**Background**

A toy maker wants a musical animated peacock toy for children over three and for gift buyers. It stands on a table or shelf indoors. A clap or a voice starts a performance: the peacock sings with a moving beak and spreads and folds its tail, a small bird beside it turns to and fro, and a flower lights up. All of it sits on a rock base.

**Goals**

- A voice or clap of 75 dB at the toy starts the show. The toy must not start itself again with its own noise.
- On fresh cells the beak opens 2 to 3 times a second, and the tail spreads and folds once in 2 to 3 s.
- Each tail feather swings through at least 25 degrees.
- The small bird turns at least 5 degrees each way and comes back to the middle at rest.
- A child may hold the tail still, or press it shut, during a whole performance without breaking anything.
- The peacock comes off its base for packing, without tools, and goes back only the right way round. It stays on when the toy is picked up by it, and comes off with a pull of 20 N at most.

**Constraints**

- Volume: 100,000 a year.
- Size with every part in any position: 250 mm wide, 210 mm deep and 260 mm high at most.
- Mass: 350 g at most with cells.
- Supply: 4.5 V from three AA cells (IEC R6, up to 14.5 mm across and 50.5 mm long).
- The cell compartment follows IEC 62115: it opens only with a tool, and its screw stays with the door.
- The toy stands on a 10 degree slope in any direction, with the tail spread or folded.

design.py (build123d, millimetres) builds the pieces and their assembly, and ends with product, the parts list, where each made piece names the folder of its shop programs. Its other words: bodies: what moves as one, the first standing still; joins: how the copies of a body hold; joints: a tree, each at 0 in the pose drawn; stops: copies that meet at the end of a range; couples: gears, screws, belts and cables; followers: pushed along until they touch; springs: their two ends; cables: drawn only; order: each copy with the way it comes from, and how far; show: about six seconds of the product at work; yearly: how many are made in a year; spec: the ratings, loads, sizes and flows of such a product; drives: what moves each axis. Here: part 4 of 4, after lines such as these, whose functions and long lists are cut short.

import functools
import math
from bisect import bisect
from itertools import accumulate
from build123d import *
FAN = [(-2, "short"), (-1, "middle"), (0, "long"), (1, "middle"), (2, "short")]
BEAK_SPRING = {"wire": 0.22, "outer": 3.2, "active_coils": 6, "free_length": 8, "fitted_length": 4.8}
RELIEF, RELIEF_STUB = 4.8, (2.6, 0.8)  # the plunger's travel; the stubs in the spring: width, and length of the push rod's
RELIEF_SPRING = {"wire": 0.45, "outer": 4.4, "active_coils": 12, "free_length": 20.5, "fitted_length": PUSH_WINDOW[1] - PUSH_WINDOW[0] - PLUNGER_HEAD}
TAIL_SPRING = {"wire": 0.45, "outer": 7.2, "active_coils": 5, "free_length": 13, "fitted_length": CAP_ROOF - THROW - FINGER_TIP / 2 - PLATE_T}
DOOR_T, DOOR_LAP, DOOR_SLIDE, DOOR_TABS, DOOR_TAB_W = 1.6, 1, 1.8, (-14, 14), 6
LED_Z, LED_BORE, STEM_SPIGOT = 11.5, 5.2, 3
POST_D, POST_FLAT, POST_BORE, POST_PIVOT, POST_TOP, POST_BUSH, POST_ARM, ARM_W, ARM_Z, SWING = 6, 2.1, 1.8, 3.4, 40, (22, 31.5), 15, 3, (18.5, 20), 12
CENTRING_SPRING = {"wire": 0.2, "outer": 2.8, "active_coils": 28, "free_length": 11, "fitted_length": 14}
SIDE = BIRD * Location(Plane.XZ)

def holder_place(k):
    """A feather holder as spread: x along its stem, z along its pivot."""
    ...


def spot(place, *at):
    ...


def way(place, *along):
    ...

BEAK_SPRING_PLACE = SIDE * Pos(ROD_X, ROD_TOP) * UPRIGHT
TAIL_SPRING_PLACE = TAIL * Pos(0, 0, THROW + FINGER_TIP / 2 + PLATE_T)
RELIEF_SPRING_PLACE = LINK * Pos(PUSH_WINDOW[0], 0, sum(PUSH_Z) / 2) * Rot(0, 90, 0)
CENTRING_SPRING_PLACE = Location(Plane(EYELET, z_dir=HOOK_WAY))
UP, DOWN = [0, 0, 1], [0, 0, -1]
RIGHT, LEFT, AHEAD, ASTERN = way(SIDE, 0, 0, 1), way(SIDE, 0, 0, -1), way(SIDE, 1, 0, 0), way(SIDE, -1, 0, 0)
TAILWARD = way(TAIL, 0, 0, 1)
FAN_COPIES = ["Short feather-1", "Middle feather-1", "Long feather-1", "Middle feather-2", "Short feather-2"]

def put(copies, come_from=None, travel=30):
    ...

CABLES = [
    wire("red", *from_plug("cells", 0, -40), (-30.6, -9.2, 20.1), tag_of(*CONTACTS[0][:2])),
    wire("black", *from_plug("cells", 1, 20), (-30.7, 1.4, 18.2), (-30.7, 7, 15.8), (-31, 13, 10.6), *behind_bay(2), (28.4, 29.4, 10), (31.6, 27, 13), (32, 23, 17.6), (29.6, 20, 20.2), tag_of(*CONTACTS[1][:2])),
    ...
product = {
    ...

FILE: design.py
    "followers": [
        {"joint": "beak rod", "between": ["Beak rod-1", "Beak cam gear-1"], "toward": -1},
        {"joint": "push rod", "between": ["Push rod-1", "Tail cam gear-1"], "toward": -1},
        {"joint": "push plate", "between": ["Push plate-1", "Plunger-1"], "toward": -1},
        {"joint": "jaw", "between": ["Jaw-1", "Beak rod-1"], "toward": -1},
        *({"joint": f"feather {n}", "between": [f"Feather holder-{n}", "Push plate-1"], "toward": -1} for n in range(1, len(FAN) + 1)),
        {"joint": "spring plate", "between": ["Spring plate-1", "Feather holder-3"], "toward": -1}],
    "stops": [*({"joint": "small bird", "at": at, "between": ["Rocking post-1", "Coil bracket-1"]} for at in (-SWING, SWING)),
              *({"joint": "relief", "at": at, "between": ["Plunger-1", "Push rod-1"]} for at in (-RELIEF, 0))],
    "springs": [
        {"copy": "Beak spring-1", "from": ["beak rod", spot(BEAK_SPRING_PLACE, 0, 0, 0)], "to": ["frame", spot(BEAK_SPRING_PLACE, 0, 0, BEAK_SPRING["fitted_length"])]},
        {"copy": "Tail spring-1", "from": ["spring plate", spot(TAIL_SPRING_PLACE, 0, 0, 0)], "to": ["frame", spot(TAIL_SPRING_PLACE, 0, 0, TAIL_SPRING["fitted_length"])]},
        {"copy": "Relief spring-1", "from": ["push rod", spot(RELIEF_SPRING_PLACE, 0, 0, 0)], "to": ["plunger", spot(RELIEF_SPRING_PLACE, 0, 0, RELIEF_SPRING["fitted_length"])]},
        {"copy": "Centring spring-1", "from": ["small bird", spot(CENTRING_SPRING_PLACE, 0, 0, 0)], "to": ["frame", spot(CENTRING_SPRING_PLACE, 0, 0, CENTRING_SPRING["fitted_length"])]}],
    "drives": [  # at 4.2 V the motor gives 0.4 mN m, 1.4 stalled, through 216 : 1 at a quarter's efficiency; the coil 0.3 mN m at the stops, 0.8 half way
        {"joint": "tail gear", "by": ["Motor-1", "Motor shaft-1"], "rated": 0.021, "peak": 0.075, "speed": 150},
        {"joint": "small bird", "by": ["Coil-1", "Magnet-1"], "rated": 0.0003, "peak": 0.0008, "speed": 150}],
    "cables": CABLES,
    "order": [
        put("Base shell-1"),
        {"group": "pillar", "steps": [put("Pillar back-1"), put("Wide socket-1, Narrow socket-1", AHEAD), put("Pillar front-1", AHEAD), put("Long screw-9", ASTERN)]},
        put("@pillar", UP), put("Long screw-1, Long screw-2", DOWN), put("Microphone-1, LED-1", DOWN), put("Dome-1", UP),
        {"group": "post", "steps": [put("Rocking post-1"), put("Magnet-1", DOWN)]},
        {"group": "bracket", "steps": [put("Coil bracket-1"), put("Coil-1", UP), put("@post", UP), put("Centring spring-1", UP)]}, put("@bracket", DOWN, 45), put("Long screw-3, Long screw-4", DOWN),
        {"group": "board", "steps": [put("Board-1"), put("Switch-1, Switch lever-1", DOWN), put("Four-pin header-1, Eight-pin header-1", UP), put("Switch knob-1", DOWN)]},
        *({"group": f"contact {n}", "steps": [put(plate), put(f"Cell spring-{n}", [end, 0, 0])]} for n, plate, end in ((1, "Bridge contact-1", -1), (2, "Bridge contact-2", 1), (3, "End contact-2", -1))),
        # The shell's plug goes in last, while the bottom plate stands on its left end in the upturned shell
        {"group": "floor", "steps": [put("Bottom plate-1"), put("Insert-1, End contact-1", DOWN), *(put(f"@contact {n}", DOWN) for n in (1, 2, 3)), put("Speaker-1", UP), put("@board", UP),
                                     put("Screw-8, Screw-9", UP), put("Four-pin plug-1, Eight-pin plug-1", UP)]},
        put("@floor", DOWN), put("Long screw-5, Long screw-6, Long screw-7, Long screw-8", DOWN),
        put("Cell-1, Cell-2, Cell-3", DOWN), {"put": ["Battery door-1"], "path": [[0, -DOOR_SLIDE, 0], [0, 0, -20]]},
        put("Door screw-1", DOWN),  # the first time it is screwed through the door's land
        {"group": "flower", "steps": [put("Flower stem-1"), put("Petal ring-1", UP), put("Fibre tuft-1", UP, 45)]}, {"put": ["@flower"], "path": [[0, 0, STEM_SPIGOT + 0.5], [-30, -30, 0]]},
        {"group": "small bird", "steps": [put("Small bird left-1"), put("Small bird crest-1, Small bird tail-1", [0, 1, 0]), put("Small bird right-1", [0, 1, 0]),
                                          put("Eye bead-3", [0, -1, 0]), put("Eye bead-4", [0, 1, 0])]},
        put("@small bird", UP),
        {"group": "motor", "steps": [put("Motor-1, Motor shaft-1"), put("Worm-1", AHEAD), put("Capacitor-1", ASTERN)]},
        {"group": "tail", "steps": [put("Tail shell-1"), *(put(copy, TAILWARD) for copy in ("Push plate-1", *(f"Feather holder-{n}" for n in range(1, len(FAN) + 1)), "Spring plate-1", "Tail spring-1", "Tail cap-1", "Screw-4"))]},
        {"group": "plunger", "steps": [put("Plunger-1"), put("Relief spring-1", AHEAD)]},
        {"group": "link", "steps": [put("Push rod-1"), put("@plunger", RIGHT)]},
        {"group": "drive", "steps": [put("Gearbox left-1"), *(put(copy, RIGHT) for copy in ("Axle-1, Axle-2, Axle-3, Axle-4", "@motor", "Idler gear-1", "Beak cam gear-1", "Worm wheel-1", "Step gear-1",
                                     "Tail cam gear-1", "@link", "Gearbox right-1", "Screw-1, Screw-2, Screw-3")), put("@tail", ASTERN)]},
        {"group": "right leg", "steps": [put("Thin pin-1"), put("Leg right-1", UP)]},  # each leg is moulded over its pin, not slid on
        {"group": "left leg", "steps": [put("Thick pin-1"), put("Leg left-1", UP)]},
        {"group": "legs", "steps": [put("@right leg"), put("@left leg", LEFT)]},  # the motor's leads are soldered to the pins on the bench
        # The beak rod lies loose until the cam is under it; only then is its spring set in. Body left is a plain lid
        {"group": "peacock", "steps": [put("Body right-1"), *(put(copy, LEFT) for copy in ("@legs", "Beak rod-1", "@drive", "Beak spring-1", "Jaw-1", "Crest-1", "Body left-1", "Screw-5, Screw-6, Screw-7",
                                                                                           "Eye-2", "Eye bead-2", "Wing left-1")),
                                       *(put(copy, RIGHT) for copy in ("Eye-1", "Eye bead-1", "Wing right-1")),
                                       {"put": ["Back cover-1"], "path": [[0, 0, 7], way(SIDE, -6, 20, 0), way(SIDE, -90, 0, 0)]}]},
        put("@peacock", UP),
        *(put(copy, way(holder_place(k), 1, 0, 0)) for copy, (k, _) in zip(FAN_COPIES, FAN))],
    "show": [{"light": True, "seconds": 0.6}, *({"move": {"tail gear": 45 * k, "small bird": (SWING - 2) * (-1) ** k * (k < 16)}, "seconds": 0.3, "steady": True} for k in range(1, 17))],
    "spec": {"grams": 304, "volts": 4.5},
}
